We lease and service robots in hotels. We need an indoor delivery robot with two compartments that rides the lift and hands meals, towels and parcels to guests at their doors.

1. Volume is 1,500 a year. The target unit cost is 4,000 euros, including tooling spread over three years.
2. Each compartment carries 15 kg and opens by itself. A guest lifts out a bag 300 mm wide, 230 mm deep and 200 mm high, straight up.
3. An opened compartment projects at most 350 mm from its closed position and closes with at most 80 N. It can be moved by hand without power. A 5.6 mm finger probe can't reach moving machinery from the front.
4. One litre of spilled drink stays in the compartment.
5. The robot is at most 550 mm wide, 600 mm deep and 1,100 mm high. It turns on the spot within an 800 mm circle.
6. Two people can lift it: at most 70 kg empty.
7. Fully loaded, it drives at 1.2 m/s, climbs 5 degree ramps and crosses a 10 mm step and a 30 mm lift gap. Floors are carpet or tile, sometimes freshly mopped.
8. An emergency stop from full speed on the level takes at most 0.7 m. Without power it holds on a 5 degree ramp, yet staff can push it when the battery is flat.
9. With the upper compartment open and full, the lower one empty, and 100 N pressing down on the open one's front, all wheels stay on the floor.
10. It runs for 8 hours at half driving duty, at 24 V and 67 W on average.
11. It uses our docks. These touch two contacts at the front, 55 mm wide, 73 mm between centres and 40 mm above the floor, and supply 29.6 V at 6 A.
12. It detects people and obstacles over at least 200 degrees ahead, and stairs in time to stop.
13. Our technician changes the battery from behind, without lifting the robot.

---

**What the corridor and the guest ask for**

The robot should weigh about 56 kg empty. I work wheel loads and braking at 61 kg, almost a tenth more, so 91 kg with both payloads. On a 5 degree ramp that pulls back with 91 × 9.81 × sin 5° = 78 N. The hardest case for stability is the upper compartment open and full while someone leans on it.

**Two drawers, one above the other**

Two 350 mm bins side by side would need 700 mm of width, and 550 mm is allowed, so they are stacked. Decks at 267 and 597 mm carry them, and the roof ends at 990 mm.

A hinged door would be cheaper than a drawer. At 406 mm wide it would swing out further than the permitted 350 mm, and the guest would have to reach into a deep box. A drawer brings the bag out to where it can be lifted.

The bag sets the travel. The lower bin's front wall has its inner face at y = -127.5, and the upper door overhangs to about y = -174. A 230 mm bag therefore needs 230 + 47 = 277 mm. I take 300 mm, which leaves about 253 mm open above the lower bin.

**Turning in a lift**

Two driven wheels sit near the middle of the body. The rear corners then swing on a radius of about 335 mm, a 670 mm circle. With the axle 170 mm further back, the nose would sweep about 870 mm.

Gear motors with separate wheels, bearings and brakes mean more parts to buy and align. The cost aim favours one bought 6.5 inch hub motor a side, with encoder and brake inside. Climbing takes the 78 N plus about 22 N of rolling resistance. That is 100 × 0.0825 / 2 = 4.1 N m a wheel, against 8 N m rated.

**Keeping the tyres down over a sill**

Casters stand before and behind the drive wheels. If the drive wheels were bolted rigidly, front casters on a 10 mm step would raise the axle by 10 × 194 / 377 = 5 mm, and the tyres would hang in the air. Each hub motor therefore sits in a milled aluminium carrier. The carrier slides on two 12 mm hardened posts in ball bushings, 15 mm up and 20 mm down. The foot of a 5 degree ramp uses 183 × 194 / 377 × tan 5° = 8 mm of that droop.

Each of the four springs gives 1.68 N/mm × 28 mm = 47 N. With the weight of motors and carriers, the tyres press down with 285 N in all. Stiffer springs would grip better but would unload the casters and let the lidar tilt. The price is that payload goes to the casters and adds no grip.

**Casters under an open drawer**

The front wheels set the tipping line. Swivel casters of 100 mm swing through a radius of over 70 mm and trail by 22 mm, so their contact would stand about 45 mm further back. Double omni wheels need no room to swivel and stand at y = -183, right in the nose.

At 56 kg, with the centre of mass estimated 39 mm behind the axle, the weight gives 122 N m about that line. The tyres take off 52, the payload 11 and the shifted drawer 13. That leaves about 46 N m, or 46 / 0.29 = 159 N on the door. Swivel casters would leave about 80 N, under the required 100. At the rear there is room for ordinary swivel casters.

**Moving and locking a drawer**

Each bin stands on a folded tray between two ball slides rated 45 kg a pair. A lead screw would hold an open drawer fast without power. A rack and a back-drivable gear motor let it move by hand. The motor gives 0.7 N m / 0.0135 m = 52 N at 84 mm/s, and a current limit holds the closing force to 70 N. The motor stays on the deck, so no drawer cable flexes.

The mesh is drawn 0.8 mm open, because the slides settle on their screws and a full tray sags. The teeth still overlap by 2.2 mm, and nothing needs setting on the line.

A slotted tube encloses the rack. Its slot is 5 mm wide for a 3 mm pinion, and the front frame's sill closes to within 2.5 mm of tube and tray. A solenoid bolt locks the shut drawer with 7 mm of engagement.

**A slot for the lidar, and a frame that leaves it free**

The lidar looks out through a 30 mm slot between base cover and chin. Corner pillars would blind it, so the side walls reach the chassis only behind y = 80, and a V-shaped wall closes the slot's back. About 240 degrees stay clear. A bar above the chin holds a depth camera and two drop sensors, which look about 0.7 m ahead of the front wheels. Ultrasonic and drop sensors watch the rear.

The side walls are 3 mm aluminium at 8.0 kg/m², against 15.7 for 2 mm steel. That helps the lifting limit. Decks, trays and rear wall are 2 mm galvanised steel.

**Energy, brakes and the dock**

Eight hours at 67 W take 536 Wh. A 25 Ah pack with 576 Wh usable would fall short once it had lost 7 % of its capacity. I take a 25.6 V, 30 Ah lithium iron phosphate pack. It holds 768 Wh, of which 691 are usable, and weighs 7.1 kg. At 153 Wh a litre it measures 136 × 273 × 135 mm, and it still passes between the rear casters. Lead-acid at 30 Wh/kg and 80 % use would weigh 22 kg and bring the robot to about 71 kg, over the limit.

Spring-applied brakes of 8 N m shut when power goes. Holding on the ramp takes 78 × 0.0825 / 2 = 3.2 N m each. A release button opens them for pushing. Its own primary cells feed it when the main battery is flat.

Folded, nickel-plated brass contacts match the dock. A diode keeps them dead when undocked.

**Processes at 1,500 a year**

Covers and bins are moulded in ABS, and band, visor and light guide in PC. Thermoformed covers would need bosses bonded in and openings trimmed on every piece. Moulding asks for draft, even walls of about 3 mm and cored screw bosses. The frame is laser cut and folded, with no dies to pay for, and one deck serves both levels. Posts come from bar, and only the wheel carriers need heavy milling.

**Wiring, assembly and service**

The power board lies on the upper chassis plate, above floor spray. Cables climb between rear wall and rear cover, outside the lidar's view. Motor leads have slack for the suspension.

The chassis is closed first, then the hub motors are clamped in from below. Right wall, decks and left wall follow, then slides, trays and covers. Bins and rear cover come last. With the rear cover off and two screws out, the battery slides out backward on its tray.

**Check against the brief**

- Cost: not costed. Parts and tooling must be priced before release. Hub motors, the shared deck, folded sheet and a mesh without adjustment serve it.
- Payload and bag: met. The slides carry 45 kg a pair, and the motor opens a drawer by itself in 300 / 84 = 3.6 s. Each bin is 345 mm wide inside and 218 mm deep above its floor bead, with about 250 mm open in front of the upper door, past the door screws' heads.
- Projection: met, 300 of 350 mm. Closing force: 70 N by current limit, to be tested. Hand movement without power: met for an open drawer.
- Finger probe: met. Slot and sill gaps are under 5.6 mm. A round tip dips 1.5 mm into the 5 mm slot, and the teeth start 1.8 mm up. In a 5.5 mm slot it would dip 2.3 mm and touch them, so the slot may be 5.1 mm wide at most. The opening's lower corners stay 17 mm high, about 130 mm from the gears. The 3 mm pinion has 1 mm a side for the slides' 0.4 mm of play and the slack in the screw holes.
- Spill: met standing and on a 5 degree ramp. A litre stands about 8 mm deep, or 23 mm at the low end on a ramp. The lowest wall holes start 45 mm above the floor, and the floor screws are sealed. Sloshing in an emergency stop is to be tested; if it reaches the door screws, they need sealing too.
- Size: met, 484 × 530 × 990 mm against 550 × 600 × 1,100. Turning circle: met, about 670 of 800 mm. How the robot calls the lift has to be asked of the buyer.
- Mass: 56 kg estimated, to be weighed.
- Speed: met, the hub motors' 200 rpm give 1.7 m/s against 1.2. Ramp: the torque is there, but the tyres need a friction of 0.35. Wet tile is to be tested, for holding too. If the grip falls short, the springs must press harder.
- Gap: a 100 mm wheel sinks 2.3 mm, to be tested. Step: missed from rest. The loaded rear casters need about 290 N, more than the tyres can grip, so the robot takes it rolling. If it was stopped there, the controller backs it off 0.3 m for a run-up. At 0.5 m/s² that gives 0.55 m/s, or 14 J. The drive wheels roll off the step on the way back, and lifting them onto it again takes 285 N × 10 mm = 3 J. Lifting the 390 N on the rear casters by 10 mm takes another 4 J. How much the jolt eats up is to be tested.
- Stop: about 0.5 m at a friction of 0.46, to be tested. Holding on the ramp needs a friction of about 0.3. Pushing with a flat battery: met, rolling takes about 22 N, and the reserve cells open the brakes for 90 minutes.
- Leaning on the drawer: 159 N by estimate, to be tested.
- Running time: met, 691 / 67 = 10.3 hours with a new battery, and 8 hours until it has lost 22 % of its capacity. Dock: met, the contacts are 55 mm wide, 73 mm between centres and 40 mm above the floor, and wired for 6 A.
- Detection angle: met at the lidar's height of about 240 mm, with about 240 degrees against 200. Lower obstacles, and overhanging ones such as table tops, are seen at most in the cameras' narrower view ahead. More ultrasonic sensors, low on the base cover's sides and high on the body, must watch there; their number and angles have to be worked out. At 0.1 W each they leave the average at about 67 W. Stairs: to be tested with the stopping distance.
- Battery change: met, the 136 mm pack passes between the rear casters, which leave 141 mm.

Three further weak spots remain open. A sideways push of roughly 70 N near the top could overturn the empty robot. Skids at the lower plate's outer edges must catch it; their clearance over steps and the push it then stands have to be worked out. There is no contact bumper. A pressure-sensitive edge across the base cover's front must open the stop circuit, and leave the dock contacts free. How far it may stand out before it meets the dock, and how far it must give while the robot stops, have to be worked out. A locked drawer's hand release is reached only with the rear cover unscrewed. The buyer must say whether staff need it; if so, it needs a keyed pull through that cover.

**Open points**

The model that follows has none of these changes yet.

- Its release waits for: skids, front edge, side and upper sensors, costing, the buyer's answers.

design.py (build123d, millimetres) builds the pieces and their assembly, and ends with product, the parts list, where each made piece names the folder of its shop programs. Its other words: bodies: what moves as one, the first standing still; joins: how the copies of a body hold; joints: a tree, each at 0 in the pose drawn; stops: copies that meet at the end of a range; couples: gears, screws, belts and cables; rolls: how it runs on the floor; springs: their two ends; cables: drawn only; order: each copy with the way it comes from, and how far; show: about six seconds of the product at work; along: threaded on before the wire is fixed; carries: the load of its use; yearly: how many are made in a year; spec: the ratings, loads, sizes and flows of such a product; drives: what moves each axis; tools: tool points with their payload. Part 1 of 4:

FILE: design.py
"""Hotel delivery robot: a differential drive on sprung hub motors, under two powered drawers."""

import math
from functools import cache

from build123d import *


# ---------------------------------------------------------------- skin
WALL = 3  # all large mouldings
CORNER_R = WALL / 2  # where their walls meet inside
SEAM = 1  # between neighbouring covers
DRAFT = 1
SHUT_OFF = 3  # the least lean of an edge along which a mould's halves shut on each other
SHUT_SLOPE = math.tan(math.radians(SHUT_OFF))
FAR = 320  # beyond the skin, in plan
SKY = 1040  # above it
HEM_Z = 28  # lower edge of the covers

# Body, front to rear: y, half width at the waist and at the foot, shoulder z, how far the shoulder falls in, crown z, rise of the screen's crest
BODY_ROWS = [
    (-190, 216, 210, 922, 12, 948, 0),
    (-125, 226, 220, 943, 13, 965, 0),
    (-70, 232, 226, 958, 15, 976, 2),
    (-20, 236, 230, 972, 17, 994, 14),
    (40, 239, 234, 976, 21, 987, 6),
    (100, 241, 234, 963, 27, 969, 0),
    (160, 242, 227, 941, 32, 950, 0),
    (215, 242, 205, 918, 34, 932, 0),
    (248, 229, 170, 902, 30, 917, 0),
    (262, 195, 125, 882, 24, 894, 0),
    (266, 150, 80, 850, 18, 860, 0),
]
BACK_Y = BODY_ROWS[-1][0]
# The body's bowed front in plan, and how far it falls back with height (z, fall)
NOSE_PLAN = [(0, -180), (70, -179), (140, -166), (195, -143), (220, -128), (233, -108), (252, -70), (262, 0), (266, 300)]
NOSE_ROWS = [(0, 0), (220, 0), (440, 0), (640, 0), (820, 14), (1020, 18)]
# Base, foot to top: z, front y, half width; its plan in parts of these
BASE_ROWS = [(15, -242, 232), (55, -259, 238), (110, -267, 240), (165, -256, 238), (200, -243, 233), (215, -227, 226), (220.5, -203, 212), (222, -180, 197)]
BASE_PLAN = [(0, 1), (0.3, 0.995), (0.6, 0.95), (0.8, 0.85), (0.905, 0.66), (0.975, 0.38), (0.993, 0.17), (1.008, -0.1)]
BASE_END = 140  # y from which that plan is measured
BASE_RISE = 0.015  # the base's top climbs to the rear, for draft
# Chin, underside to tips: z, front y, half width
CHIN_ROWS = [(252, -140, 203), (253, -163, 223), (262, -170, 228), (290, -173, 232), (350, -178, 236), (430, -184, 241)]

# Seams, seen from the side (y, z)
ROOF_SEAM = [(-FAR, 822), (-108, 822), (-88, 843), (75, 917), (212, 844), (FAR, 830)]
ROOF_SEAM_R = {2: 40, 3: 70}
LOW_SEAM = [(-FAR, 420), (-109, 420), (-95, 370), (82, 272), (116, 170), (146, 0)]
LOW_SEAM_R = {2: 50, 3: 30, 4: 300}
LOW_SEAM_X, FACET = 240, (0.55, 0.35)  # the side shell turns in along that seam: forward and down for each mm inward
BASE_HEM = ((-FAR, HEM_Z - 2), (160, HEM_Z + 3))
CHEEK_ZS, CHEEK_Y = (182, 251), 70  # the base's rear corners rise along that seam and end the slot
SIDE_RIM_X, SIDE_STEP_Y = 219, 150  # the side shell's inner edge, and how far back it runs
REAR_X, REAR_TOP, REAR_R, REAR_LEAN = 188, 893, 45, 10
BROW_ARCH = [(0, 949), (60, 949), (130, 945), (188, 934), (208, 905), (215, 860), (218, 800)]
WING_Y, WING_Z, WING_H = -125, 286, 134  # the foot and height of the chin's pointed wings; their front edges lean for the mould
SILL = [(-FAR, 263), (-172, 268), (-138, 279), (WING_Y, WING_Z), (WING_Y + WING_H * SHUT_SLOPE, WING_Z + WING_H)]

DOOR_W, DOOR_R, DOOR_EDGE_R = 406, 34, 20
DOOR_PLAN = [(0, 0), (70, 1), (135, 5), (180, 13), (220, 40)]  # x, fall of the crown
DOORS = [(289, 295, (-166, -175, -172)), (619, 306, (-172, -173, -159))]  # z, height, face y at foot, middle and top
DOOR_STEP = [(-194, 55), (-155, 33), (155, 33), (194, 55)]
GROOVE_W, GROOVE_DEEP = 5, 1.3
BAND_Z, BAND_H, BAND_W, BAND_FACE, BAND_R = 586.5, 30, 436, -143, 24
BAND_SEAM_X, BAND_SEAM = 170, (1.5, 1)  # where its corner returns begin: width and depth
BAND_CORNER_R = 1  # inside: a larger one would sink its glossy face
SCOOP, SCOOP_R, SCOOP_SHIFT = [(-172, 235), (-140, 177), (140, 177), (172, 235)], 20, (0, 4, 1.5)
BASE_LINE = [(-141, 104), (141, 104)]
BROW_PLAN, BROW_Y, BROW_FLAT, BROW_FOOT = [(140, -144), (185, -126), (216, -104)], -154, 84, 905
VISOR = [(-74, 947.5), (-57, 933), (57, 933), (74, 947.5)]
GUIDE = [(-83, 947.5), (-60, 928), (60, 928), (83, 947.5)]
LENS_Z, LENS_D = 940.5, 11
LED_Z, LED_XS, PIPE_D = 930.5, [-50, -30, -10, 10, 30, 50], 3
PIPE_PLAY, FAR_PIPE_PLAY = 0.2, 0.6  # the middle two pipes locate the light guide, and the others float
LAMP_Z, LAMP_XS = 944, [48, 56, 64]  # three white lamps in the visor's corner
CONTACT_X, CONTACT_W, CONTACT_H, CONTACT_T, CONTACT_LEAN = 36.5, 55, 11, 1.5, 22
CONTACT_Y, CONTACT_FOOT, CONTACT_TURN = -248, 34, 3
RIM_Z = 40
RIM_SPOTS = [(0, -250), (73, -247), (139, -226), (192, -165), (219, -100)]  # screws round the base's hem
SIDE_SPOT, REAR_SPOT = (231, 147), (106, BACK_Y)
GRILLE_AT, GRILLE, GRILLE_PITCH, GRILLE_D = (-110, 192), (8, 4), 6, 3.5  # air holes in the base's shoulders: y and z, columns and rows
DOOR_GAP = 2.5

# Screen on the roof's rear slope, and below it a step for the buttons, which drains to the rear
SCREEN_AT, SCREEN_TILT = (0, 89, 964.5), 17
SCREEN_GLASS, SCREEN_BODY, GLASS_T = (200, 130), (184, 114, 9), 2  # an 8 inch panel, 16:10, bonded under its cover glass
SCREEN_WINDOW = (SCREEN_BODY[0] + 2, SCREEN_BODY[1] + 4)
TAPE_T = 0.5  # double-sided acrylic foam tape under glass and bezel: it seals the window, and gives as the roof grows with heat
BEZEL, BEZEL_R = [(-128, -69), (128, -69), (107, 69), (-107, 69)], 6
ROOF_FIELD, FIELD_R, FIELD_DEEP = [(127, 108), (190, 108), (190, 205), (110, 205)], 10, 0.8  # a sunk field on each side of it, in plan
WELL, WELL_Y, WELL_Z = (140, 70), 204, 935
BUTTON_XS, BUTTON_Y, BUTTON_D = (0, -48, 48), 191, 16  # stop, main switch, brake release
WELL_DRAFT = 3
VENTS = [(0, 848, 150, 4), (0, 775, 110, 5), (0, 75, 120, 4)]  # x, z, length, count
VENT_W, VENT_PITCH = 4, 9
SONARS = [(x, z) for z in (150, 400) for x in (-32, 32)]
SONAR_D = 18

# ---------------------------------------------------------------- chassis
CLEAR = {3: 3.4, 4: 4.5, 5: 5.5, 6: 6.6, 10: 11}  # ISO 273 medium
PITCH = {3: 0.5, 4: 0.7, 6: 1, 10: 1.5}  # ISO 261 coarse
CLINCH = {3: 4.2, 4: 5.4}  # holes for self-clinching nuts
PLATE_Z, PLATE_T, UPPER_Z, UPPER_T = 25, 3, 194, 6
PLATE_BREAK = 0.3  # both edges of the lower plate's rim, which hands meet when the robot is lifted; drawn square
PLATE_TOP, UPPER_TOP = PLATE_Z + PLATE_T, UPPER_Z + UPPER_T
POST_H, POST_FLATS, POST_TAP = UPPER_Z - PLATE_TOP, 14, 16
SUNK_D = 13.5  # for an ISO 10642 M6 head
TAB_W, TAB_END, TAB_GAP = 12, 6, 0.4
UPPER_PLAN = [(125, -205), (203, -125), (203, 238), (144, 238), (144, 258), (104, 258), (104, 238)]
UPPER_WINDOW = (150, 70, 55)  # width, length, y
WHEEL_D, WHEEL_W, WHEEL_X = 165, 45, 185  # 6.5 inch hub motor
AXLE_Z, AXLE_D, AXLE_FLATS, AXLE_BORE, AXLE_END = WHEEL_D / 2, 16, 14, 10, 116
WHEEL_NOTCH, AXLE_NOTCH = (158, 84), (112, 26)  # x, half length: cap, axle and wheel come out downward through these
GUIDE_X, GUIDE_Y, GUIDE_D, BUMP, DROOP = 137, 50, 12, 15, 20  # the foot of a 5 degree ramp takes 8 of the droop
SPIGOT_HOLE, SPIGOT_PLAY, SPIGOT_L, SPIGOT_EDGE, RELIEF = 9, 0.04, 2.6, 0.3, (0.8, 0.2)  # the guide posts stand in reamed holes
GUIDE_TAP, TOMMY_D, TOMMY_UP = 18, 4, 132  # the hole for a tommy bar lies above the bushes' travel
CARRIER, CARRIER_Z, SLOT_W, RECESS_W = (30, 144, 60), 62, AXLE_D + 0.1, 52
CAP, CAP_SCREW_Y, CAP_GAP, FLATS_PLAY = (30, 48, 12), 15, 0.5, 0.2  # 8 kN a screw: 125 MPa in the cap, 70 MPa on the flats
BUSH_D, BUSH_L, BUSH_FLANGE, BUSH_PITCH, BUSH_SEAT, BUSH_TAP = 21, 30, (27, 42, 6), 32, 1.9, 10  # ball bushing LMH12UU
# The springs press the tyres down with 285 N, under half of the empty weight: the casters keep 100 N in front and 210 N behind.
SPRING_WIRE, SPRING_D, SPRING_COILS, SPRING_FREE = 1.8, 21, 9, 94  # 1.7 N/mm: 47 N on each post, and 13 N at full droop
BUSH_ZS = (CARRIER_Z - BUSH_FLANGE[2], CARRIER_Z + CARRIER[2] + BUSH_FLANGE[2])  # the flanges' outer faces
SPRING_Z = BUSH_ZS[1]
SPRING_L = UPPER_Z - SPRING_Z
BUFFER_BORE = GUIDE_D - 0.3
DROOP_BUFFER = (20, BUSH_ZS[0] - DROOP - PLATE_TOP)
BUMP_BUFFER = (15, SPRING_L - BUMP)
# The front casters are omni wheels: they need no room to swivel, and stand right in the nose, under an open drawer.
OMNI_AT, OMNI_D, OMNI_W, OMNI_SLEEVE, OMNI_NOTCH = (102, -183), 100, 37, (15, 42), (42, 98)
ROLLERS, ROLLER_D, ROLLER_L = 8, 18, 20  # in each of two rows
OMNI_POST, OMNI_SCREW_Y = (20, 40), 12
# The rear ones swivel: their place, wheel, trail, height, and the opening that the wheel swings in
CASTER_AT, CASTER_D, CASTER_W, CASTER_TRAIL, CASTER_H, CASTER_OPENING = (143, 172), 100, 32, 22, 125, 140
CASTER_POST_FLATS, CASTER_TAP, CHAMFER = 32, 24, 0.5
BATTERY, BATTERY_Y, THIN = (136, 273, 135), 93.5, 1.5  # it passes between the rear casters however they stand
STRAP_Y, BATTERY_WINDOW = 75, 186  # its strap, and the length of the lower plate's window under it: both end before the rear casters
RESERVE, RESERVE_Y, RESERVE_PITCH = (72, 72, 20), 178, 86  # the brake release's own cells, under the upper plate
BATTERY_SOCKET, BATTERY_SOCKET_UP, BATTERY_PLUG_Y = (34, 8, 16), 108, -55
STRAP_W, STRAP_FOOT, PAD, PAD_T, PAD_SQUEEZED = 90, 15, (20, 80), 4, 2.8
STRAP_REACH, STRAP_PITCH = BATTERY[0] / 2 + 13, 60
TAIL_X, TAIL_END, TAIL_GRIP, HATCH_AT = 46, 254, 20, (36, 246)  # the battery's tray is drawn out to the rear by its tail
DRIVER, DRIVER_Y = (97, 150, 31), -131  # two-channel servo driver
CONTACTOR_AT, FUSE_AT, EAR_PITCH = (85, -70), (-85, -70), 46
CONTACT_PAD, CONTACT_PAD_Y, CONTACT_SCREWS = (156, 22, 6), -221, [(-18, 25), (18, 25)]
DROP, DROP_PITCH, REAR_DROP_AT = (16, 12, 12), 24, (124, 250)
# The sensor bar between chin and lower door; each flange: the middle of its bend, width, turn outward, tilt downward, and how far up its sensor sits
BAR_Z, BAR_BACK, BAR_LEG = 260, (70, 20), 24.5
BAR_CAMERA, BAR_DROP = ((0, -142), 92, 0, 15, 16.5), ((96, -137), 34, 15, 20, 20)
LIDAR_Y, LIDAR_D, LIDAR_PITCH = -95, 70, 40
NECK_NOSE, NECK_Y, NECK_ANGLE, NECK_WING, NECK_H = 30, -52, 35, 222, 48
NECK_TAB, NECK_SCREWS = (50, 126), (62, 114)

# ---------------------------------------------------------------- frame and drawers
SHEET, FLANGE, FLANGE_HOLE = 2, 18, 10
SIDE_T, SIDE_R = 3, 4  # the side walls are aluminium
FRAME_X, FRAME_FRONT, FRAME_BACK, TOP_BACK = 194, -95, 236, 205  # outside of the decks
DECK_ZS, TOP_Z = (267, 597), 882  # upper faces
LEG_Y, FOOT_W, FOOT_SCREW_X, FOOT_SCREW_YS = 80, 32, 178, (120, 152, 184, 216)
DECK_TAB, DECK_TAB_YS, TAB_PLAY, LEDGE = 12, (0, 136), 0.3, 6  # the decks' tabs rest in slots of the side walls
DECK_WINDOW_XS, DECK_WINDOW_YS, DRIVER_HOLE = (100, 162), ((-55, 28), (62, 170)), 12
ROOF_SEAT_Z, ROOF_SEAT_YS, ROOF_SCREW_X, ROOF_SCREW_YS = 928, (-65, 112), 176, (-50, 97)
DECK_SIDE_YS, DECK_END_XS, BAND_SCREW_X = (-70, 60, 185), (60, 165), 130
SIDE_BOSSES = [(-75, 460), (-75, 790), (200, 365), (200, 540), (200, 790)]
SHELL_HOLE = 5.5  # under flanged M4 heads: room for a side shell's shrinkage over 430, and to set its seams
CHIN_BOSSES = [(x, y) for x in (-125, 125) for y in (-72, 45)]
REAR_BOSSES = [(x, z) for x in (-165, 165) for z in (330, 560, 790)]
REAR_WELL_D, REAR_WELL_R = 10, 1.2  # the rear cover's screw wells, and the radius round their floors
REAR_WALL_TOP, REAR_FOOT_XS, REAR_WINDOW_X = 846, (-80, 0, 80), 156
BOARD_WINDOW = (95, 214, 252)  # to the power board: half width, sill, lintel
BROW_BOSSES = [(-125, 935), (125, 935)]
FRONT_TOP, FRONT_R, FRONT_Y = 942, 52, FRAME_FRONT - SHEET
FRONT_SIDE = [(211, DECK_ZS[0] - 1), (216, 400), (222, 430), (221, 835), (208, FRONT_TOP)]
GASKET_T, GASKET_OUT, GASKET_IN, GASKET_SQUEEZE = 3, 1.5, 5, 0.2  # dust strips of soft open-cell PU, which the doors only touch
DOOR_BACK = FRONT_Y - GASKET_T + GASKET_SQUEEZE
BOSS_D, BOSS_DRAFT, INSERT_D, INSERT_L = 9.2, 0.6, 5.6, 6  # M4 heat-set inserts
GUSSET, GUSSET_T = 9, 1  # reach, and thickness at the tip
TRAVEL, LIFT = 300, 3.1  # lifted so far, the rack clears the pinion
SLIDE_L, SLIDE_H, SLIDE_T, SLIDE_UP, SLIDE_SHEET = 350, 35, 13.1, 67, 1.2  # a 12.7 slide takes up 12.7 to 13.5 of side room
CHANNEL_YS, RAIL_YS, ACCESS_D = (-78, 82, 210), (-50, 46, 142), 10  # its screws' heads lie inside it, and are reached through holes in its other members
TRAY_X, TRAY_YS, TRAY_UP, TRAY_SIDE = FRAME_X - SLIDE_T, (-125, 222), 44, 38
TRAY_WINDOW, TRAY_LIP_XS, FRONT_LIP, REAR_LIP = (28, 135, -88, 185), (160, 124), 10, 20  # the lips keep the rack from sagging into the pinion
BIN, BIN_Y, BIN_R, BIN_WALL, BIN_DRAFT, BEAD = (350, 350, 224), 45, 25, 2.5, 1, (16, 3.5)
BIN_FLOOR_R, BEAD_R = 8, 3  # outside round the floor, and inside the bead's bends
BIN_UP, BIN_FRONT = TRAY_UP + SHEET, BIN_Y - BIN[1] / 2
BIN_SCREWS = [(x, y) for x in (-150, 150) for y in (-80, 100)]  # all stand clear of the body when the drawer is out
DOOR_BOSSES = [(x, h) for x in (-130, 130) for h in (50, 195)]  # above the bin's underside
MODULE, TEETH, BACKLASH, GEAR_W, HUB_D, HUB_L, SHAFT_D, SHAFT_FLAT = 1.5, 18, 0.15, 3, 14, 10, 6, 2.5
RACK_H, RACK_YS, RACK_SCREW_YS = 12, (-90, 232), (-82, 65, 212)  # screwed near its ends, the rack stiffens the tray's middle
# A slotted tube hides the rack's teeth, and the front frame's sill closes up to it and to the tray: no gap passes a child's finger of 5.6.
GUARD, GUARD_T, GUARD_SLOT = 15, 1.2, 5  # that finger's round tip dips 1.5 into the slot, and the teeth start 1.8 up
SILL_X, SILL_GAP = 142, 2.5
RACK_TOP = TRAY_UP - GUARD_T
PITCH_R, RACK_LINE = MODULE * TEETH / 2, RACK_TOP - RACK_H + MODULE
MESH_GAP = 0.8  # the slides are tightened as they rest on their screws, and a full tray sags: the mesh has room for both and needs no adjusting
PINION_Y, PINION_UP = -74, RACK_LINE - PITCH_R - MESH_GAP
MOTOR_X, MOTOR_D, MOTOR_L, MOTOR_PILOT, MOTOR_PCD = 16, 28, 87, 14, 22
MOTOR_HOLES = [(MOTOR_PCD / 2 * math.cos(math.radians(a)), MOTOR_PCD / 2 * math.sin(math.radians(a))) for a in (45, 135, 225, 315)]
MOTOR_FOOT = [(30, -52), (60, -52)]
SENSORS, SENSOR_PITCH = [(-62, -67), (140, 223)], 26  # drawer out: the tray's rear lip has left it; drawer shut: the square edge beside the lip has reached it
LATCH_AT, LATCH_STROKE, LATCH_PLAY = (-140, 206), 10, 0.5
STRIKE_W, STRIKE_L = 20, 8  # the strike of a full drawer passes over the drawn bolt
FINGER_X, FINGER_UP, FINGER_END = 16, 36, 242  # the latch's hand release is reached only with the rear cover unscrewed

# ---------------------------------------------------------------- electronics
PCB_T, STANDOFF_L, STANDOFF_D = 1.6, 12, 4.2
POWER_PCB, POWER_T, POWER_AT = (170, 100), 2.4, (0, 150)  # on the upper plate, under the closed middle of the lowest deck
CONTROL_PCB, CONTROL_AT = (130, 90), (90, 10)
PCB_INSET = 5
LIGHT_PCB, LIGHT_Z, LIGHT_SCREW_X, LIGHT_GAP = (150, 19), 936.5, 68, 9
COMPUTER, COMPUTER_AT = (120, 100, 40), (-85, 5)
FAN, FAN_AT, FAN_PITCH = (50, 15), (-29, 775), 40
SPEAKER, SPEAKER_AT, SPEAKER_PITCH = (50, 16), (29, 775), 40
CAMERA_PITCH, DEPTH_CAMERA, DEPTH_PITCH = 18, (90, 17, 12), 45
GROMMET_AT, GROMMET_D = (50, 934), 7
# Sockets on the two boards, from the board's middle
POWER_FRONT = {"front drop left": -68, "brake left": -54, "charge": -41, "battery": -26, "gauge": -6, "reserve": 10, "driver": 26, "coil": 40, "brake right": 54, "front drop right": 68}
POWER_REAR = {"rear drop left": -68, "12 V": -55, "sonar 1": -42, "sonar 3": -29, "sonar 4": -16, "sonar 2": -3, "rear drop right": 10, "release": 22, "stop": 34, "main": 47, "trunk": 64}
POWER_SOCKETS = {use: (x, y) for row, y in ((POWER_FRONT, -40), (POWER_REAR, 40)) for use, x in row.items()}
CONTROL_SOCKETS = {"trunk": (-43, 36), "motor 1": (-20, 36), "out 1": (-4, 36), "shut 1": (8, 36), "motor 2": (24, 36), "out 2": (40, 36), "shut 2": (51, 36)}
CONTROL_SOCKETS |= {"computer": (-49, -36), "light": (-36, -36), "latch 1": (-24, -36), "latch 2": (-12, -36)}
LIGHT_SOCKET = (50, 3)
RISER_Y, INNER_RISER_Y = 249, 243  # the cables climb between rear wall and rear cover
MOTOR_LANES, PLUG_Z, PLUG_L = (90, 109), 750, 25
SADDLES = [(x, z) for x in (-76, 91) for z in (262, 810)]


# ================================================================ shared features
def mirrored(points):
    """Points of the right side, then their images on the left."""
    return [*points, *((-p[0], *p[1:]) for p in points if p[0])]


def corners(w, h, at=(0, 0)):
    return [(at[0] + i * w / 2, at[1] + j * h / 2) for i in (-1, 1) for j in (-1, 1)]


def figure(points, radii=None, grow=0):
    """A flat figure with straight sides; radii: {corner's index: radius}."""
    with BuildSketch() as sketch:
        with BuildLine():
            Polyline(*points, close=True)
        make_face()
        for i, r in (radii or {}).items():
            fillet(sketch.vertices().sort_by_distance((*points[i], 0))[0], r)
        if grow:
            offset(amount=grow, kind=Kind.INTERSECTION)
    return sketch.face()


def panel(x0, x1, y0, y1, r=0):
    return figure([(x0, y0), (x1, y0), (x1, y1), (x0, y1)], dict.fromkeys(range(4), r) if r else None)


def stripe(line, width):
    """A band of even height along a line."""
    return figure([(x, z - width / 2) for x, z in line] + [(x, z + width / 2) for x, z in line[::-1]])


def across(face, x0=-FAR, x1=FAR):
    """A side view (y, z), drawn out from x0 to x1."""
    return Solid.extrude(Plane.YZ.offset(x0) * face, (x1 - x0, 0, 0))


def lengthwise(face, y0, y1):
    """A front view (x, z), drawn out from y0 to y1."""
    return Solid.extrude(Plane.XZ.offset(-y0) * face, (0, y1 - y0, 0))


def upright(face, z0, z1):
    """A plan (x, y), drawn out from z0 to z1."""
    return Solid.extrude(Plane.XY.offset(z0) * face, (0, 0, z1 - z0))


def block(x0, x1, y0, y1, z0, z1):
    return Solid.make_box(x1 - x0, y1 - y0, z1 - z0, Plane((x0, y0, z0)))


def rod(at, way, d, length, taper=0):
    """A cylinder from a point along a direction; with taper (degrees) it widens."""
    plane = Plane(at, z_dir=way)
    if taper:
        return Solid.make_cone(d / 2, d / 2 + length * math.tan(math.radians(taper)), length, plane)
    return Solid.make_cylinder(d / 2, length, plane)


def holes(plane, points, d, depth=None):
    """Holes square to the plane: right through, or so deep behind it."""
    with BuildSketch(plane) as sketch:
        with Locations(*points):
            Circle(d / 2)
    extrude(sketch.sketch, amount=-depth if depth else SKY, both=not depth, mode=Mode.SUBTRACT)


def drill_depth(d, depth):
    """How deep the tap drill goes under a blind thread."""
    return depth + 2 * PITCH[d]


def tapped(plane, points, d, depth):
    holes(plane, points, d, depth)
    holes(plane, points, d - PITCH[d], drill_depth(d, depth))


def turned(profile):
    """A ring or shaft about Z, from its half section (radius, z)."""
    return Solid.revolve(Plane.XZ * figure(profile), 360, Axis.Z)


def leg_plane(plane, a, b, t, angle=90, r=None):
    """The outer face of a flange that is bent up from the edge a to b: x along the edge from a, y away from the bend, z into the sheet."""
    start, outer = plane.from_local_coords(a), t + (r or t)
    edge = Plane(start, (plane.from_local_coords(b) - start).normalized(), plane.z_dir)
    return Plane(edge * Pos(0, 0, outer) * Rot(angle, 0, 0) * Pos(0, 0, -outer))


def flange(plane, a, b, t, length, angle=90, tip=0, r=None):
    """Bends a flange up from the edge a to b of a sheet that lies on the plane, to the right of that edge; inner radius r, or t.
    Gives the plane of the flange's outer face."""
    start, along = plane.from_local_coords(a), plane.from_local_coords(b) - plane.from_local_coords(a)
    hinge, leg = Axis(start + plane.z_dir * (t + (r or t)), along), leg_plane(plane, a, b, t, angle, r)
    end_face = Face(Wire.make_polygon([start, start + along, start + along + plane.z_dir * t, start + plane.z_dir * t]))
    outline = figure([(0, 0), (along.length, 0), (along.length, length), (0, length)], {2: tip, 3: tip} if tip else None)
    add([Solid.revolve(end_face, angle, hinge), Solid.extrude(outline, (0, 0, t)).moved(leg.location)])
    return leg


def rounded_off(room, edges, r=CORNER_R):
    """A moulding's room, with these corners between its walls rounded."""
    return room.solid().fillet(r, edges)


def depth_to(skin, at, way):
    """Where a ray from a point inside leaves the skin: (point, outward normal)."""
    way = Vector(way).normalized()
    return max(skin.find_intersection_points(Axis(at, way)), key=lambda hit: (hit[0] - Vector(at)).dot(way))


def gussets(foot, way, length):
    """Four drafted fins that spread from a boss's tip to its root."""
    root = (BOSS_D + 2 * GUSSET, GUSSET_T + 2 * length * math.tan(math.radians(BOSS_DRAFT)))
    sections = ((2, (BOSS_D - 1, GUSSET_T)), (length, root))
    return [Solid.make_loft([Face.make_rect(*size[::k], Plane(foot, z_dir=way).offset(up)).outer_wire() for up, size in sections], ruled=True) for k in (1, -1)]


def bosses(skin, feet, way, braced=False):
    """Bosses for M4 inserts, from their feet along a direction into the wall. The core thins the wall under them, against sink marks."""
    posts, cores = [], []
    for foot in feet:
        hit, n = depth_to(skin, foot, way)
        length = (hit - Vector(foot)).length + BOSS_D / 2
        under = lambda solid, depth: solid.split(Plane(hit - n * depth, z_dir=-n))
        boss = rod(foot, way, BOSS_D, length, BOSS_DRAFT)
        posts.append(under(boss.fuse(*gussets(foot, way, length)) if braced else boss, WALL / 2))
        cores.append(under(rod(foot, way, INSERT_D, length, -BOSS_DRAFT), 0.7 * WALL))
    add(posts)
    add(cores, mode=Mode.SUBTRACT)


# ================================================================ skin
def faired(points, steps, slope=False):
    """Points (or slopes) along the fair curve that these control points span, from the first to the last."""
    p = [points[0] * 2 - points[1], *points, points[-1] * 2 - points[-2]]
    out = []
    for k in range((len(points) - 1) * steps + 1):
        i = min(k // steps, len(points) - 2)
        t, u = k / steps - i, 1 - (k / steps - i)
        if slope:
            w = (-3 * u * u, 9 * t * t - 12 * t, 12 * u - 9 * u * u, 3 * t * t)
        else:
            w = (u**3, 3 * t**3 - 6 * t * t + 4, 3 * u**3 - 6 * u * u + 4, t**3)
        out.append(sum((p[i + j] * (w[j] / 6) for j in range(4)), Vector()))
    return out


def both_sides(half):
    """A half section that starts on the middle plane, with its mirror image."""
    return [Vector(-x, y, z) for x, y, z in half[:0:-1]] + [Vector(p) for p in half]


def bow(points):
    """A spline through the points, closed by a straight line."""
    return Wire([Edge.make_spline(points, parameters=list(range(len(points)))), Edge.make_line(points[-1], points[0])])


def sculpted(halves, axis, inset=0, rise=0):
    """A solid lofted along the axis through U-shaped sections, its surface set in by inset."""
    net = [both_sides(half) for half in halves]
    columns = list(zip(*(faired(row, 2) for row in net)))
    slopes = list(zip(*(faired(row, 2, True) for row in net)))
    rows = zip(*(faired(c, 2) for c in columns))
    ways_across = zip(*(faired(c, 2) for c in slopes))
    ways_along = zip(*(faired(c, 2, True) for c in columns))
    axis, sections = Vector(axis), []
    for row, us, vs in zip(rows, ways_across, ways_along):
        normals = [u.cross(v).normalized() for u, v in zip(us, vs)]
        lift = sum(n.dot(axis) for n in normals) / len(normals)
        points = []
        for point, n in zip(row, normals):
            flat = n - axis * n.dot(axis)
            p = point - (axis * lift + flat * ((1 - lift * n.dot(axis)) / flat.dot(flat))) * inset
            points.append(p + Vector(0, 0, rise * p.Y))
        sections.append(bow(points))
    return Solid.make_loft(sections)


@cache
def nose(inset=0):
    return sculpted([[(x, y + fall, z) for x, y in NOSE_PLAN] for z, fall in NOSE_ROWS], (0, 0, 1), inset)


@cache
def hull(inset=0):
    halves = []
    for y, w, foot, shoulder, tuck, crown, crest in BODY_ROWS:
        top = [(0, crown), (0.25 * w, crown), (0.45 * w, crown), (0.58 * w, (3 * crown + shoulder) / 4 - 0.6 * crest), (0.82 * w - tuck * 0.6, shoulder)]
        side = [(w - tuck, shoulder - 20), (w - 4, shoulder - 62), (w - 2, shoulder - 150), (w, 600), (w, 400), (w, 240), (0.85 * w + 0.15 * foot, 120), (foot - 3, 10)]
        halves.append([(x, y, z) for x, z in top + side])
    return sculpted(halves, (0, 1, 0), inset)


@cache
def body_skin(inset=0):
    """What roof and side shells are cut from."""
    with BuildPart() as skin:
        add(hull(inset))
        add(nose(inset), mode=Mode.INTERSECT)
    return skin.part


@cache
def base_form(inset=0):
    halves = [[(w * a, BASE_END + (front - BASE_END) * b, z) for a, b in BASE_PLAN] for z, front, w in BASE_ROWS]
    return sculpted(halves, (0, 0, 1), inset, BASE_RISE)


@cache
def base_skin(inset=0):
    """The base, with the scoop under its front shoulder."""
    with BuildPart() as scoop:
        add(lengthwise(figure(SCOOP, {1: SCOOP_R, 2: SCOOP_R}, inset), -FAR, -140))
        add(base_form(inset).translate(SCOOP_SHIFT), mode=Mode.SUBTRACT)
    with BuildPart() as skin:
        add(base_form(inset))
        add(scoop.part, mode=Mode.SUBTRACT)
    return skin.part


@cache
def chin_skin(inset=0):
    halves = []
    for z, front, w in CHIN_ROWS:
        plan = [(0, front), (0.3 * w, front + 1), (0.6 * w, front + 12), (0.82 * w, front + 33), (w - 15, front + 55), (w - 8, front + 105), (w + 1, 0), (w + 7, 60), (w + 11, 130)]
        halves.append([(x, y, z) for x, y in plan])
    return sculpted(halves, (0, 0, 1), inset)


@cache
def door_skin(level, inset=0):
    """A crowned pillow that runs on past the door's rim."""
    z, height, face = DOORS[level]
    with BuildPart() as crown:
        for up, y in zip((-10, height / 2, height + 10), face):
            points = faired(both_sides([(x, y + fall + inset, 0) for x, fall in DOOR_PLAN]), 1)
            with BuildSketch(Plane.XY.offset(z + up)):
                with BuildLine():
                    Spline(*points)
                    Polyline(points[-1], (points[-1].X, 0), (points[0].X, 0), points[0])
                make_face()
        loft()
    with BuildPart() as skin:
        with BuildSketch(Plane.XZ.offset(-FRAME_FRONT)):
            add(door_outline(level, -inset))
        extrude(amount=100, taper=DRAFT)
        add(crown.part, mode=Mode.INTERSECT)
        fillet(skin.faces().sort_by(Axis.Y)[0].edges(), DOOR_EDGE_R - inset)
    return skin.part


def door_outline(level, grow=0):
    z, height, _ = DOORS[level]
    return panel(-DOOR_W / 2 - grow, DOOR_W / 2 + grow, z - grow, z + height + grow, DOOR_R + grow)


@cache
def band_skin(inset=0):
    """The divider band; it runs on past its rim."""
    with BuildPart() as skin:
        with BuildSketch(Plane.XZ.offset(-FRAME_FRONT)):
            with Locations((0, BAND_Z + BAND_H / 2)):
                Rectangle(BAND_W - 2 * inset, BAND_H - 2 * inset)
        extrude(amount=FRAME_FRONT - BAND_FACE - inset, taper=DRAFT)
        fillet(skin.faces().sort_by(Axis.Y)[0].edges().filter_by(Axis.Z), BAND_R - inset)
    return skin.part


@cache
def brow_skin(inset=0):
    """The brow: flat behind the visor, and swept back at both ends."""
    with BuildPart() as skin:
        with BuildSketch(Plane.XY.offset(BROW_FOOT - 10)):
            with BuildLine():
                start, sweep_back = (BROW_FLAT, BROW_Y + inset), [(x, y + 1.1 * inset) for x, y in BROW_PLAN]
                Spline(start, *sweep_back, tangents=[(1, 0), (0.75, 0.66)])
                Polyline(sweep_back[-1], (sweep_back[-1][0], 0), (0, 0), (0, start[1]), start)
            make_face()
            mirror(about=Plane.YZ)
        extrude(amount=70)
    return skin.part


def brow_arch(drop=0):
    """The opening under the roof's front lip."""
    return Face(bow(faired(both_sides([(x * (1 - drop / 200), z - drop, 0) for x, z in BROW_ARCH]), 2)))


def rear_opening(grow=0, flare=0):
    """flare: the slope by which its sides spread further, from the ends of the corners' arcs."""
    foot, top = REAR_X + REAR_LEAN + (REAR_TOP - REAR_R) * flare, REAR_X - REAR_R * flare
    return figure([(-foot, 0), (foot, 0), (top, REAR_TOP), (-top, REAR_TOP)], {2: REAR_R, 3: REAR_R}, grow)


def below_seam(x, grow=0):
    """The side view of all that lies before and below the side shell's lower edge, at that x."""
    inward = LOW_SEAM_X - abs(x)
    return Pos(x, -FACET[0] * inward, -FACET[1] * inward) * (Plane.YZ * figure([*LOW_SEAM, (-FAR, -HEM_Z)], LOW_SEAM_R, grow))


@cache
def low_zone(inset=0):
    """The room of chin and base cover, between the side shells' facets."""
    with BuildPart() as zone:
        loft([below_seam(x, -SEAM - 1.14 * inset) for x in (-260, -SIDE_RIM_X, SIDE_RIM_X, 260)], ruled=True)
    return zone.part


@cache
def side_skin(inset=0):
    with BuildPart() as skin:
        add(body_skin(inset))
        add(Solid.extrude(below_seam(190, 1.14 * inset), Vector(1, *FACET) * 70), mode=Mode.SUBTRACT)
    return skin.part


@cache
def side_zone():
    """All that lies outboard of the right side shell's front and rear rims."""
    with BuildPart() as zone:
        add(upright(figure([(SIDE_RIM_X, -FAR), (FAR, -FAR), (FAR, FAR), (120, FAR), (120, 185), (SIDE_RIM_X, SIDE_STEP_Y)]), 0, SKY))
        add(lengthwise(rear_opening(SEAM), 0, FAR), mode=Mode.SUBTRACT)
    return zone.part


@cache
def roof_zone():
    with BuildPart() as zone:
        add(across(figure([*((y, z + SEAM) for y, z in ROOF_SEAM), (FAR, SKY), (-FAR, SKY)], ROOF_SEAM_R)))
        add([lengthwise(brow_arch(), -FAR, FRAME_FRONT), lengthwise(rear_opening(SEAM, SHUT_SLOPE), TOP_BACK + 10, FAR)], mode=Mode.SUBTRACT)
    return zone.part


@cache
def chin_zone():
    with BuildPart() as zone:
        add(across(figure([(-FAR, 230), *SILL, (150, SILL[-1][1]), (150, 230)])))
        add(low_zone(), mode=Mode.INTERSECT)
    return zone.part


def neck_way():
    """The base cover's opening round the lidar and the neck; it widens to the rear."""
    gap, run = LIDAR_D / 2 + 2, 80
    wing = [(x, NECK_Y - 2 + (x - NECK_NOSE) * math.tan(math.radians(NECK_ANGLE))) for x in (gap + 3, SIDE_RIM_X - 2)]
    neck = [(gap, LIDAR_Y), *wing, (wing[1][0] + run * SHUT_SLOPE, wing[1][1] + run)]
    return [upright(figure([*neck, *((-x, y) for x, y in neck[::-1])]), UPPER_TOP, SKY), rod((0, LIDAR_Y, UPPER_TOP), (0, 0, 1), 2 * gap, SKY - UPPER_TOP)]


@cache
def base_zone(hem=BASE_HEM):
    """Above the hem, which climbs to the rear; before the side shells; round the lidar and the neck."""
    with BuildPart() as zone:
        add(across(figure([*hem, *((y, CHEEK_ZS[1] - (y - CHEEK_Y) * SHUT_SLOPE) for y, _ in hem[::-1])])))
        add(low_zone(), mode=Mode.INTERSECT)
        add(neck_way(), mode=Mode.SUBTRACT)
    return zone.part


SCREEN_PLANE = Plane(SCREEN_AT, (1, 0, 0), (0, math.sin(math.radians(SCREEN_TILT)), math.cos(math.radians(SCREEN_TILT))))
SCREEN_SEAT = SCREEN_PLANE.offset(TAPE_T)


def roof_wells(grow=0):
    """The pocket for the screen, and the step for the buttons; the bezel lies on the flat of its pocket's floor."""
    rise = 40
    flare = rise * math.tan(math.radians(WELL_DRAFT))
    floors = [(SCREEN_PLANE, lambda g: figure(BEZEL, dict.fromkeys(range(4), BEZEL_R), g + CORNER_R)), (Plane((0, WELL_Y, WELL_Z)), lambda g: panel(-WELL[0] / 2 - g, WELL[0] / 2 + g, -WELL[1] / 2 - g, WELL[1] / 2 + g, 18 + g))]
    wells = [Solid.make_loft([(Pos(0, 0, up - grow) * (plane * outline(grow + out))).outer_wire() for up, out in ((0, 0), (rise, flare))], ruled=True) for plane, outline in floors]
    return [well.fillet(CORNER_R + grow, well.faces().sort_by(Axis.Z)[0].edges()) for well in wells]


@cache
def rim_seats():
    """The screws round the hem, from the front to the rear of the right side: (point on the skin, its normal)."""
    spots = [(base_form(), s) for s in RIM_SPOTS] + [(hull(), s) for s in (SIDE_SPOT, REAR_SPOT)]
    return [depth_to(skin, (0, 0, RIM_Z), (*spot, 0)) for skin, spot in spots]


def other_side(seat):
    return tuple(Vector(-v.X, v.Y, v.Z) for v in seat)


def base_seats():
    right = rim_seats()[: len(RIM_SPOTS)]
    return right + [other_side(s) for s in right[1:]]


def seat_holes(seats):
    add([rod(p + n, -n, CLEAR[3], WALL + 2) for p, n in seats], mode=Mode.SUBTRACT)


# ================================================================ covers
SIDE_FEET = [(FRAME_X + SIDE_T, y, z) for y, z in SIDE_BOSSES]
ROOF_FEET = mirrored([(ROOF_SCREW_X, y, ROOF_SEAT_Z) for y in ROOF_SCREW_YS])
CHIN_FEET = [(x, y, DECK_ZS[0] - SHEET) for x, y in CHIN_BOSSES]
BAND_FEET = mirrored([(BAND_SCREW_X, FRONT_Y, DECK_ZS[1] + FLANGE_HOLE)])
BROW_FEET = [(x, FRONT_Y, z) for x, z in BROW_BOSSES]
LIGHT_Y = BROW_Y + WALL + LIGHT_GAP  # front of the light board
LIGHT_FEET = mirrored([(LIGHT_SCREW_X, LIGHT_Y, LIGHT_Z + 2)])
REAR_SEAT_Y = FRAME_BACK + SHEET


def bin_face(h):
    """y of the bin's front wall, so far above its underside."""
    return BIN_FRONT - h * math.tan(math.radians(BIN_DRAFT))


def door_feet(level):
    return [(x, bin_face(h + BOSS_D / 4), DECK_ZS[level] + BIN_UP + h) for x, h in DOOR_BOSSES]


def roof_fields(inset=0):
    """What is sunk into the roof on each side of the screen; the wall follows it."""
    with BuildPart() as fields:
        add([upright(figure([(k * x, y) for x, y in ROOF_FIELD], dict.fromkeys(range(4), FIELD_R), inset / 3), TOP_Z, SKY) for k in (1, -1)])
        add(hull(inset).translate((0, 0, -FIELD_DEEP)), mode=Mode.SUBTRACT)
    return fields.solids()


def roof_room():
    """Under the roof: rounded behind the front lip, and round both wells."""
    room = body_skin(WALL)
    room = rounded_off(room, [max(room.edges(), key=lambda edge: edge.center().Z)]).cut(*roof_wells(WALL))
    ceiling = room.faces().sort_by(SortBy.AREA)[-1]
    return rounded_off(room, ceiling.inner_wires().edges()).cut(*roof_fields(WALL))


@cache
def make_roof():
    with BuildPart() as roof:
        add(body_skin())
        add(roof_zone(), mode=Mode.INTERSECT)
        add([*roof_wells(), *roof_fields()], mode=Mode.SUBTRACT)
        add(roof_room(), mode=Mode.SUBTRACT)
        window = SCREEN_PLANE * panel(-SCREEN_WINDOW[0] / 2, SCREEN_WINDOW[0] / 2, -SCREEN_WINDOW[1] / 2, SCREEN_WINDOW[1] / 2, 3)
        add(Solid.extrude(window.translate((0, 0, 2)), (0, 0, -8)), mode=Mode.SUBTRACT)
        holes(Plane.XY.offset(WELL_Z + 1), [(x, BUTTON_Y) for x in BUTTON_XS], BUTTON_D + 0.3, WALL + 2)
        bosses(hull(), ROOF_FEET, (0, 0, 1))
    return roof.part


def side_room():
    """Inside the right side shell: rounded along the facet at its lower edge."""
    room = side_skin(WALL)
    return rounded_off(room, [edge for edge in room.edges() if edge.bounding_box().min.X > SIDE_RIM_X and edge.length > WALL])


@cache
def side_moulding():
    """The right side shell as it leaves the mould."""
    with BuildPart() as shell:
        add(side_skin())
        add(across(figure([*ROOF_SEAM, (FAR, HEM_Z + 3), (-FAR, HEM_Z + 3)], ROOF_SEAM_R), 100, FAR) & side_zone(), mode=Mode.INTERSECT)
        add(side_room(), mode=Mode.SUBTRACT)
        bosses(hull(), SIDE_FEET, (1, 0, 0), braced=True)
    return shell.part


@cache
def make_right_shell():
    with BuildPart() as shell:
        add(side_moulding())
        seat_holes(rim_seats()[-2:-1])
    return shell.part


def make_left_shell():
    with BuildPart() as shell:
        add(mirror(make_right_shell(), Plane.YZ, mode=Mode.PRIVATE))
    return shell.part


def rear_wells(grow=0):
    """The screws of the rear cover stand in wells that reach to the frame."""
    wells = [rod((x, REAR_SEAT_Y + WALL - grow, z), (0, 1, 0), REAR_WELL_D + 1.6 * grow, 40, DRAFT) for x, z in REAR_BOSSES]
    return [well.fillet(REAR_WELL_R + 0.8 * grow, well.faces().sort_by(Axis.Y)[0].edges()) for well in wells]


def rear_room():
    """Inside the rear cover: rounded along the rim of its flat back, and at the wells' roots."""
    room = hull(WALL)
    room = rounded_off(room, [room.faces().sort_by(Axis.Y)[-1].edges().sort_by(SortBy.LENGTH)[-1]]).cut(*rear_wells(WALL))
    cones = room.faces().filter_by(GeomType.CONE)
    return rounded_off(room, [edge for edge in cones.edges() if edge.bounding_box().min.Y > REAR_SEAT_Y + 2 * WALL])


@cache
def make_rear_cover():
    front_view = Plane.XZ.offset(-FAR)
    with BuildPart() as cover:
        add(hull())
        add(lengthwise(rear_opening() & panel(-FAR, FAR, HEM_Z + 3, SKY), 150, FAR), mode=Mode.INTERSECT)
        add(rear_room(), mode=Mode.SUBTRACT)
        add(rear_wells(), mode=Mode.SUBTRACT)
        holes(front_view, REAR_BOSSES, CLEAR[4])
        holes(front_view, SONARS, SONAR_D + 0.3)
        seat, normal = rim_seats()[-1]
        holes(front_view, mirrored([tuple(seat - normal * WALL / 2)[::2]]), CLEAR[3])
        with BuildSketch(front_view):
            for x, z, length, count in VENTS:
                with Locations((x, z)), GridLocations(0, VENT_PITCH, 1, count):
                    SlotOverall(length, VENT_W)
        extrude(amount=100, mode=Mode.SUBTRACT)
    return cover.part


@cache
def cheeks(inset=0):
    """What stands behind the slot's two ends; it runs on past the base's rim."""
    with BuildPart() as part:
        add([upright(figure([(k * 205, 50), (k * 238.5, 50), (k * 239.5, 135), (k * 205, 135)]), CHEEK_ZS[0], CHEEK_ZS[1] + 5) for k in (1, -1)])
        add(low_zone(WALL - inset), mode=Mode.SUBTRACT)
    return part.part


@cache
def base_moulding():
    """The base cover as it leaves the mould."""
    with BuildPart() as line:
        add(lengthwise(stripe(BASE_LINE, GROOVE_W), -FAR, -150))
        add(base_form().translate((0, GROOVE_DEEP, 0)), mode=Mode.SUBTRACT)
    with BuildPart() as cover:
        add([base_skin(), cheeks()])
        add(base_zone(), mode=Mode.INTERSECT)
        add(line.part, mode=Mode.SUBTRACT)
        add(base_skin(WALL), mode=Mode.SUBTRACT)
        foot = PLATE_TOP + CONTACT_PAD[2]
        window = [(-CONTACT_W / 2 - 1, foot - 1), (CONTACT_W / 2 + 1, foot - 1), (CONTACT_W / 2 + 1, foot + CONTACT_H + 3.5), (-CONTACT_W / 2 - 1, foot + CONTACT_H + 3.5)]
        add([lengthwise(Pos(x, 0) * figure(window, {0: 1, 1: 1, 2: 6, 3: 6}), -FAR, -200) for x in (-CONTACT_X, CONTACT_X)], mode=Mode.SUBTRACT)
        with BuildSketch(Plane.YZ):
            with Locations(GRILLE_AT), GridLocations(GRILLE_PITCH, GRILLE_PITCH, *GRILLE):
                Circle(GRILLE_D / 2)
        extrude(amount=FAR, both=True, mode=Mode.SUBTRACT)
    return cover.part


def make_base_cover():
    with BuildPart() as cover:
        add(base_moulding())
        seat_holes(base_seats())
    return cover.part


def make_chin():
    with BuildPart() as chin:
        add(chin_skin())
        add(chin_zone(), mode=Mode.INTERSECT)
        add(chin_skin(WALL), mode=Mode.SUBTRACT)
        bosses(chin_skin(), CHIN_FEET, (0, 0, -1))
    return chin.part


def door(level):
    with BuildPart() as step:
        add(lengthwise(stripe([(x, DOORS[level][0] + z) for x, z in DOOR_STEP], GROOVE_W), -FAR, -120))
        add(door_skin(level).translate((0, GROOVE_DEEP, 0)), mode=Mode.SUBTRACT)
    with BuildPart() as part:
        add(door_skin(level))
        add([block(-FAR, FAR, DOOR_BACK, 0, 0, SKY), step.part], mode=Mode.SUBTRACT)
        add(door_skin(level, WALL), mode=Mode.SUBTRACT)
        bosses(door_skin(level), door_feet(level), (0, -1, 0), braced=True)
    return part.part


def make_lower_door():
    return door(0)


def make_upper_door():
    return door(1)


def band_room():
    """Inside the band: rounded along its upper and lower walls."""
    room = band_skin(WALL)
    rim, (lower, *_, upper) = room.faces().sort_by(Axis.Y)[-1], room.faces().sort_by(Axis.Z)
    return rounded_off(room, lower.edges() + upper.edges() - rim.edges(), BAND_CORNER_R)


def make_divider_band():
    with BuildPart() as band:
        add(band_skin())
        add([band_room(), block(-FAR, FAR, FRONT_Y, 0, 0, SKY)], mode=Mode.SUBTRACT)
        wide, deep = BAND_SEAM
        add([block(x - wide / 2, x + wide / 2, -FAR, BAND_FACE + deep, 0, SKY) for x in (-BAND_SEAM_X, BAND_SEAM_X)], mode=Mode.SUBTRACT)
        bosses(band_skin(), BAND_FEET, (0, -1, 0))
    return band.part


def make_brow():
    front_view = Plane.XZ.offset(-BROW_Y + 1)
    with BuildPart() as brow:
        add(brow_skin())
        add(brow_skin(WALL), mode=Mode.SUBTRACT)
        add(lengthwise(brow_arch(0.6), -FAR, 0), mode=Mode.INTERSECT)
        add([lengthwise(door_outline(1, DOOR_GAP), -FAR, 0), block(-FAR, FAR, -FAR, 0, 0, BROW_FOOT)], mode=Mode.SUBTRACT)
        holes(front_view, [(0, LENS_Z)], LENS_D)
        holes(front_view, [(x, LED_Z) for x in LED_XS[2:4]] + [(x, LAMP_Z) for x in LAMP_XS], PIPE_D + PIPE_PLAY)
        holes(front_view, [(x, LED_Z) for x in LED_XS[:2] + LED_XS[4:]], PIPE_D + FAR_PIPE_PLAY)
        bosses(brow_skin(), BROW_FEET, (0, -1, 0))
        add([rod(foot, (0, -1, 0), 6, LIGHT_GAP + 1, BOSS_DRAFT) for foot in LIGHT_FEET])
        add([rod(foot, (0, -1, 0), 2.3, LIGHT_GAP + 1, -BOSS_DRAFT) for foot in LIGHT_FEET], mode=Mode.SUBTRACT)
    return brow.part

def make_visor():
    with BuildPart() as visor:
        with BuildSketch(Plane.XZ.offset(-BROW_Y)):
            add(figure(VISOR, {0: 0.8, 1: 6, 2: 6, 3: 0.8}))
        extrude(amount=WALL)
        holes(Plane.XZ, [(0, LENS_Z)], LENS_D)
        holes(Plane.XZ, [(x, LAMP_Z) for x in LAMP_XS], PIPE_D + 0.15)
    return visor.part


def make_light_guide():
    with BuildPart() as guide:
        with BuildSketch(Plane.XZ.offset(-BROW_Y)):
            add(figure(GUIDE, {0: 0.8, 1: 8, 2: 8, 3: 0.8}))
            add(figure(VISOR, {1: 6, 2: 6}, 0.2), mode=Mode.SUBTRACT)
        extrude(amount=WALL)
        add([rod((x, BROW_Y, LED_Z), (0, 1, 0), PIPE_D, WALL + LIGHT_GAP - 2.5, -DRAFT) for x in LED_XS])  # light pipes
    return guide.part


def make_screen_bezel():
    with BuildPart() as bezel:
        with BuildSketch():
            add(figure(BEZEL, dict.fromkeys(range(4), BEZEL_R)))
            RectangleRounded(SCREEN_GLASS[0] + 1, SCREEN_GLASS[1] + 1, 3.5, mode=Mode.SUBTRACT)
        extrude(amount=GLASS_T)
    return bezel.part


def make_screen_tape():
    with BuildPart() as tape:
        with BuildSketch():
            add(figure(BEZEL, dict.fromkeys(range(4), BEZEL_R)))
            RectangleRounded(*SCREEN_WINDOW, 3, mode=Mode.SUBTRACT)
        extrude(amount=TAPE_T)
    return tape.part


# ================================================================ chassis
POSTS = mirrored([(170, -97), (178, 96)])
GUIDES = mirrored([(GUIDE_X, -GUIDE_Y), (GUIDE_X, GUIDE_Y)])
BUSH_SCREW_YS = [y + k * BUSH_PITCH / 2 for y in (-GUIDE_Y, GUIDE_Y) for k in (-1, 1)]
CASTERS = mirrored([CASTER_AT])
OMNI_POST_X = OMNI_AT[0] - OMNI_SLEEVE[1] / 2 - OMNI_POST[0] / 2
OMNI_POST_HOLES = mirrored([(OMNI_POST_X, OMNI_AT[1] + k * OMNI_SCREW_Y) for k in (-1, 1)])
RESERVE_HOLES = mirrored([(RESERVE_PITCH / 2, RESERVE_Y)])
STRAP_HOLES = corners(2 * STRAP_REACH, STRAP_PITCH, (0, STRAP_Y))
HATCH_HOLES = mirrored([HATCH_AT])
BATTERY_PLUG_HOLES = mirrored([(EAR_PITCH / 2, BATTERY_PLUG_Y)])
DRIVER_HOLES = corners(76, DRIVER[1] - 10, (0, DRIVER_Y))
EAR_HOLES = [(x + k * EAR_PITCH / 2, y) for x, y in (CONTACTOR_AT, FUSE_AT) for k in (-1, 1)]
PAD_HOLES = mirrored([(CONTACT_PAD[0] / 2 - 7, CONTACT_PAD_Y)])
DROP_HOLES = mirrored([(REAR_DROP_AT[0] + k * DROP_PITCH / 2, REAR_DROP_AT[1]) for k in (-1, 1)])
LIDAR_HOLES = corners(LIDAR_PITCH, LIDAR_PITCH, (0, LIDAR_Y))
SIDE_FOOT_HOLES = mirrored([(FOOT_SCREW_X, y) for y in FOOT_SCREW_YS])
REAR_FOOT_HOLES = [(x, FRAME_BACK - 12) for x in REAR_FOOT_XS]
CONTACT_PLACES = [Pos(k * CONTACT_X, CONTACT_Y, PLATE_TOP + CONTACT_PAD[2]) * Rot(0, 0, k * CONTACT_TURN) for k in (1, -1)]
CONTACT_HOLES = [tuple((place * Pos(*p)).position)[:2] for place in CONTACT_PLACES for p in CONTACT_SCREWS]


def pcb_holes(size, at=(0, 0)):
    return corners(size[0] - 2 * PCB_INSET, size[1] - 2 * PCB_INSET, at)


def neck_point(along, behind):
    """In plan: so far along the neck's right wing, and so far behind its face."""
    turn = Pos(NECK_NOSE, NECK_Y + 2 * THIN) * Rot(0, 0, NECK_ANGLE)
    return tuple((turn * Pos(along, behind - 2 * THIN)).position)[:2]


NECK_HOLES = mirrored([neck_point(s, 13) for s in NECK_SCREWS])


def rim_tab(seat):
    """The tab behind a hem screw: the edge that it bends from (a to b), its angle, and the hole's distance from the bend."""
    point, n = seat
    out = Vector(n.X, n.Y, 0).normalized()
    angle, back = math.acos(-n.Z), point - n * (WALL + TAB_GAP + 2 * PLATE_T)
    along = (back.Z - PLATE_Z - 2 * PLATE_T) / math.sin(angle)
    middle, half = back - out * along * math.cos(angle), Vector(out.Y, -out.X, 0) * TAB_W / 2
    return tuple(middle - half)[:2], tuple(middle + half)[:2], math.degrees(angle), along


def rim_tabs():
    """From the front to the rear of the right side, then of the left."""
    return [rim_tab(s) for s in rim_seats()] + [rim_tab(other_side(s)) for s in rim_seats()[1:]]


def make_lower_plate():
    tabs = rim_tabs()
    right = tabs[: len(rim_seats())]
    (x, y), (axle_x, axle_y) = WHEEL_NOTCH, AXLE_NOTCH
    notch = [(x + 52, -y), (x, -y), (x, -axle_y), (axle_x, -axle_y), (axle_x, axle_y), (x, axle_y), (x, y), (x + 60, y)]
    ends = [[b, a] for a, b, _, _ in right]
    half = [ends[0][1], *ends[1], *ends[2], (158, -201), *ends[3], *ends[4], *notch, *ends[5], CASTER_AT, *ends[6]]
    with BuildPart() as plate:
        with BuildSketch(Plane.XY.offset(PLATE_Z)):
            add(figure([*half, *((-x, y) for x, y in half[::-1])]))
            with Locations(*CASTERS):
                Circle(CASTER_OPENING / 2, mode=Mode.SUBTRACT)
            wide, long = OMNI_NOTCH
            add([panel(x - wide / 2, x + wide / 2, -FAR, y + long / 2, 6) for x, y in mirrored([OMNI_AT])], mode=Mode.SUBTRACT)
            with Locations((0, STRAP_Y)):
                RectangleRounded(BATTERY[0] - 50, BATTERY_WINDOW, 20, mode=Mode.SUBTRACT)
        extrude(amount=PLATE_T)
        holes(Plane.XY, POSTS + OMNI_POST_HOLES, CLEAR[6])
        holes(Plane.XY, GUIDES, SPIGOT_HOLE)
        holes(Plane.XY, STRAP_HOLES + HATCH_HOLES + DRIVER_HOLES + EAR_HOLES + PAD_HOLES, CLINCH[4])
        for a, b, angle, along in tabs:
            leg = flange(Plane.XY.offset(PLATE_Z), a, b, PLATE_T, along + TAB_END, angle, 3)
            holes(leg.offset(PLATE_T), [(TAB_W / 2, along)], 3, PLATE_T)
    return plate.part


def make_upper_plate():
    outline = [*UPPER_PLAN, *((-x, y) for x, y in UPPER_PLAN[::-1])]
    radii = [60, 60, 12, 4, 4, 4, 4]
    with BuildPart() as plate:
        with BuildSketch(Plane.XY.offset(UPPER_Z)):
            add(figure(outline, dict(enumerate(radii + radii[::-1]))))
            with Locations((0, UPPER_WINDOW[2])):
                RectangleRounded(*UPPER_WINDOW[:2], 20, mode=Mode.SUBTRACT)
        extrude(amount=UPPER_T)
        with Locations(*((*p, UPPER_TOP) for p in POSTS + OMNI_POST_HOLES)):
            CounterSinkHole(CLEAR[6] / 2, SUNK_D / 2, counter_sink_angle=90)
        holes(Plane.XY, GUIDES, SPIGOT_HOLE)
        holes(Plane.XY, CASTERS, CLEAR[10])
        holes(Plane.XY, LIDAR_HOLES, CLEAR[3])
        holes(Plane.XY, [(0, LIDAR_Y)], 20)  # the lidar's plug
        holes(Plane.XY, SIDE_FOOT_HOLES + REAR_FOOT_HOLES, 6)
        holes(Plane.XY, NECK_HOLES + BATTERY_PLUG_HOLES + RESERVE_HOLES, 4)
        holes(Plane.XY, DROP_HOLES, 3)
        holes(Plane.XY, pcb_holes(POWER_PCB, POWER_AT), STANDOFF_D)
    return plate.part


def pillar(flats, length, thread, depth):
    """A length of hexagon bar, chamfered and tapped at both ends."""
    r, run = flats / 2 - CHAMFER, flats / 4
    with BuildPart() as part:
        with BuildSketch():
            RegularPolygon(flats / 2, 6, major_radius=False)
        extrude(amount=length)
        add(turned([(0, 0), (r, 0), (r + run, run), (r + run, length - run), (r, length), (0, length)]), mode=Mode.INTERSECT)
        for end in (Plane.XY.offset(length), Plane.XY.reverse()):
            tapped(end, [(0, 0)], thread, depth)
    return part.part


def make_chassis_post():
    return pillar(POST_FLATS, POST_H, 6, POST_TAP)


def make_guide_post():
    """Hardened and ground shaft with a spigot at each end; z = 0 is the lower shoulder."""
    r, s, c, (wide, deep) = GUIDE_D / 2, (SPIGOT_HOLE - SPIGOT_PLAY) / 2, SPIGOT_EDGE, RELIEF
    end = [(0, -SPIGOT_L), (s - c, -SPIGOT_L), (s, c - SPIGOT_L), (s, -wide), (s - deep, -wide), (s - deep, 0), (r - c, 0), (r, c)]
    with BuildPart() as post:
        with BuildSketch(Plane.XZ):
            add(figure([*end, *((x, POST_H - z) for x, z in end[::-1])]))
        revolve(axis=Axis.Z)
        for face in (Plane.XY.offset(POST_H + SPIGOT_L), Plane.XY.reverse().offset(SPIGOT_L)):
            tapped(face, [(0, 0)], 6, GUIDE_TAP)
        holes(Plane.YZ, [(0, TOMMY_UP)], TOMMY_D)
    return post.part


OMNI_UP = OMNI_D / 2 - PLATE_TOP


def make_caster_post():
    """Flat bar from plate to plate; a front caster's axle screws into its side."""
    with BuildPart() as post:
        with BuildSketch():
            Rectangle(*OMNI_POST)
        extrude(amount=POST_H)
        for end in (Plane.XY.offset(POST_H), Plane.XY.reverse()):
            tapped(end, [(0, -OMNI_SCREW_Y), (0, OMNI_SCREW_Y)], 6, POST_TAP)
        holes(Plane.YZ, [(0, OMNI_UP)], 10)
    return post.part


def make_rear_caster_post():
    return pillar(CASTER_POST_FLATS, UPPER_Z - CASTER_H, 10, CASTER_TAP)
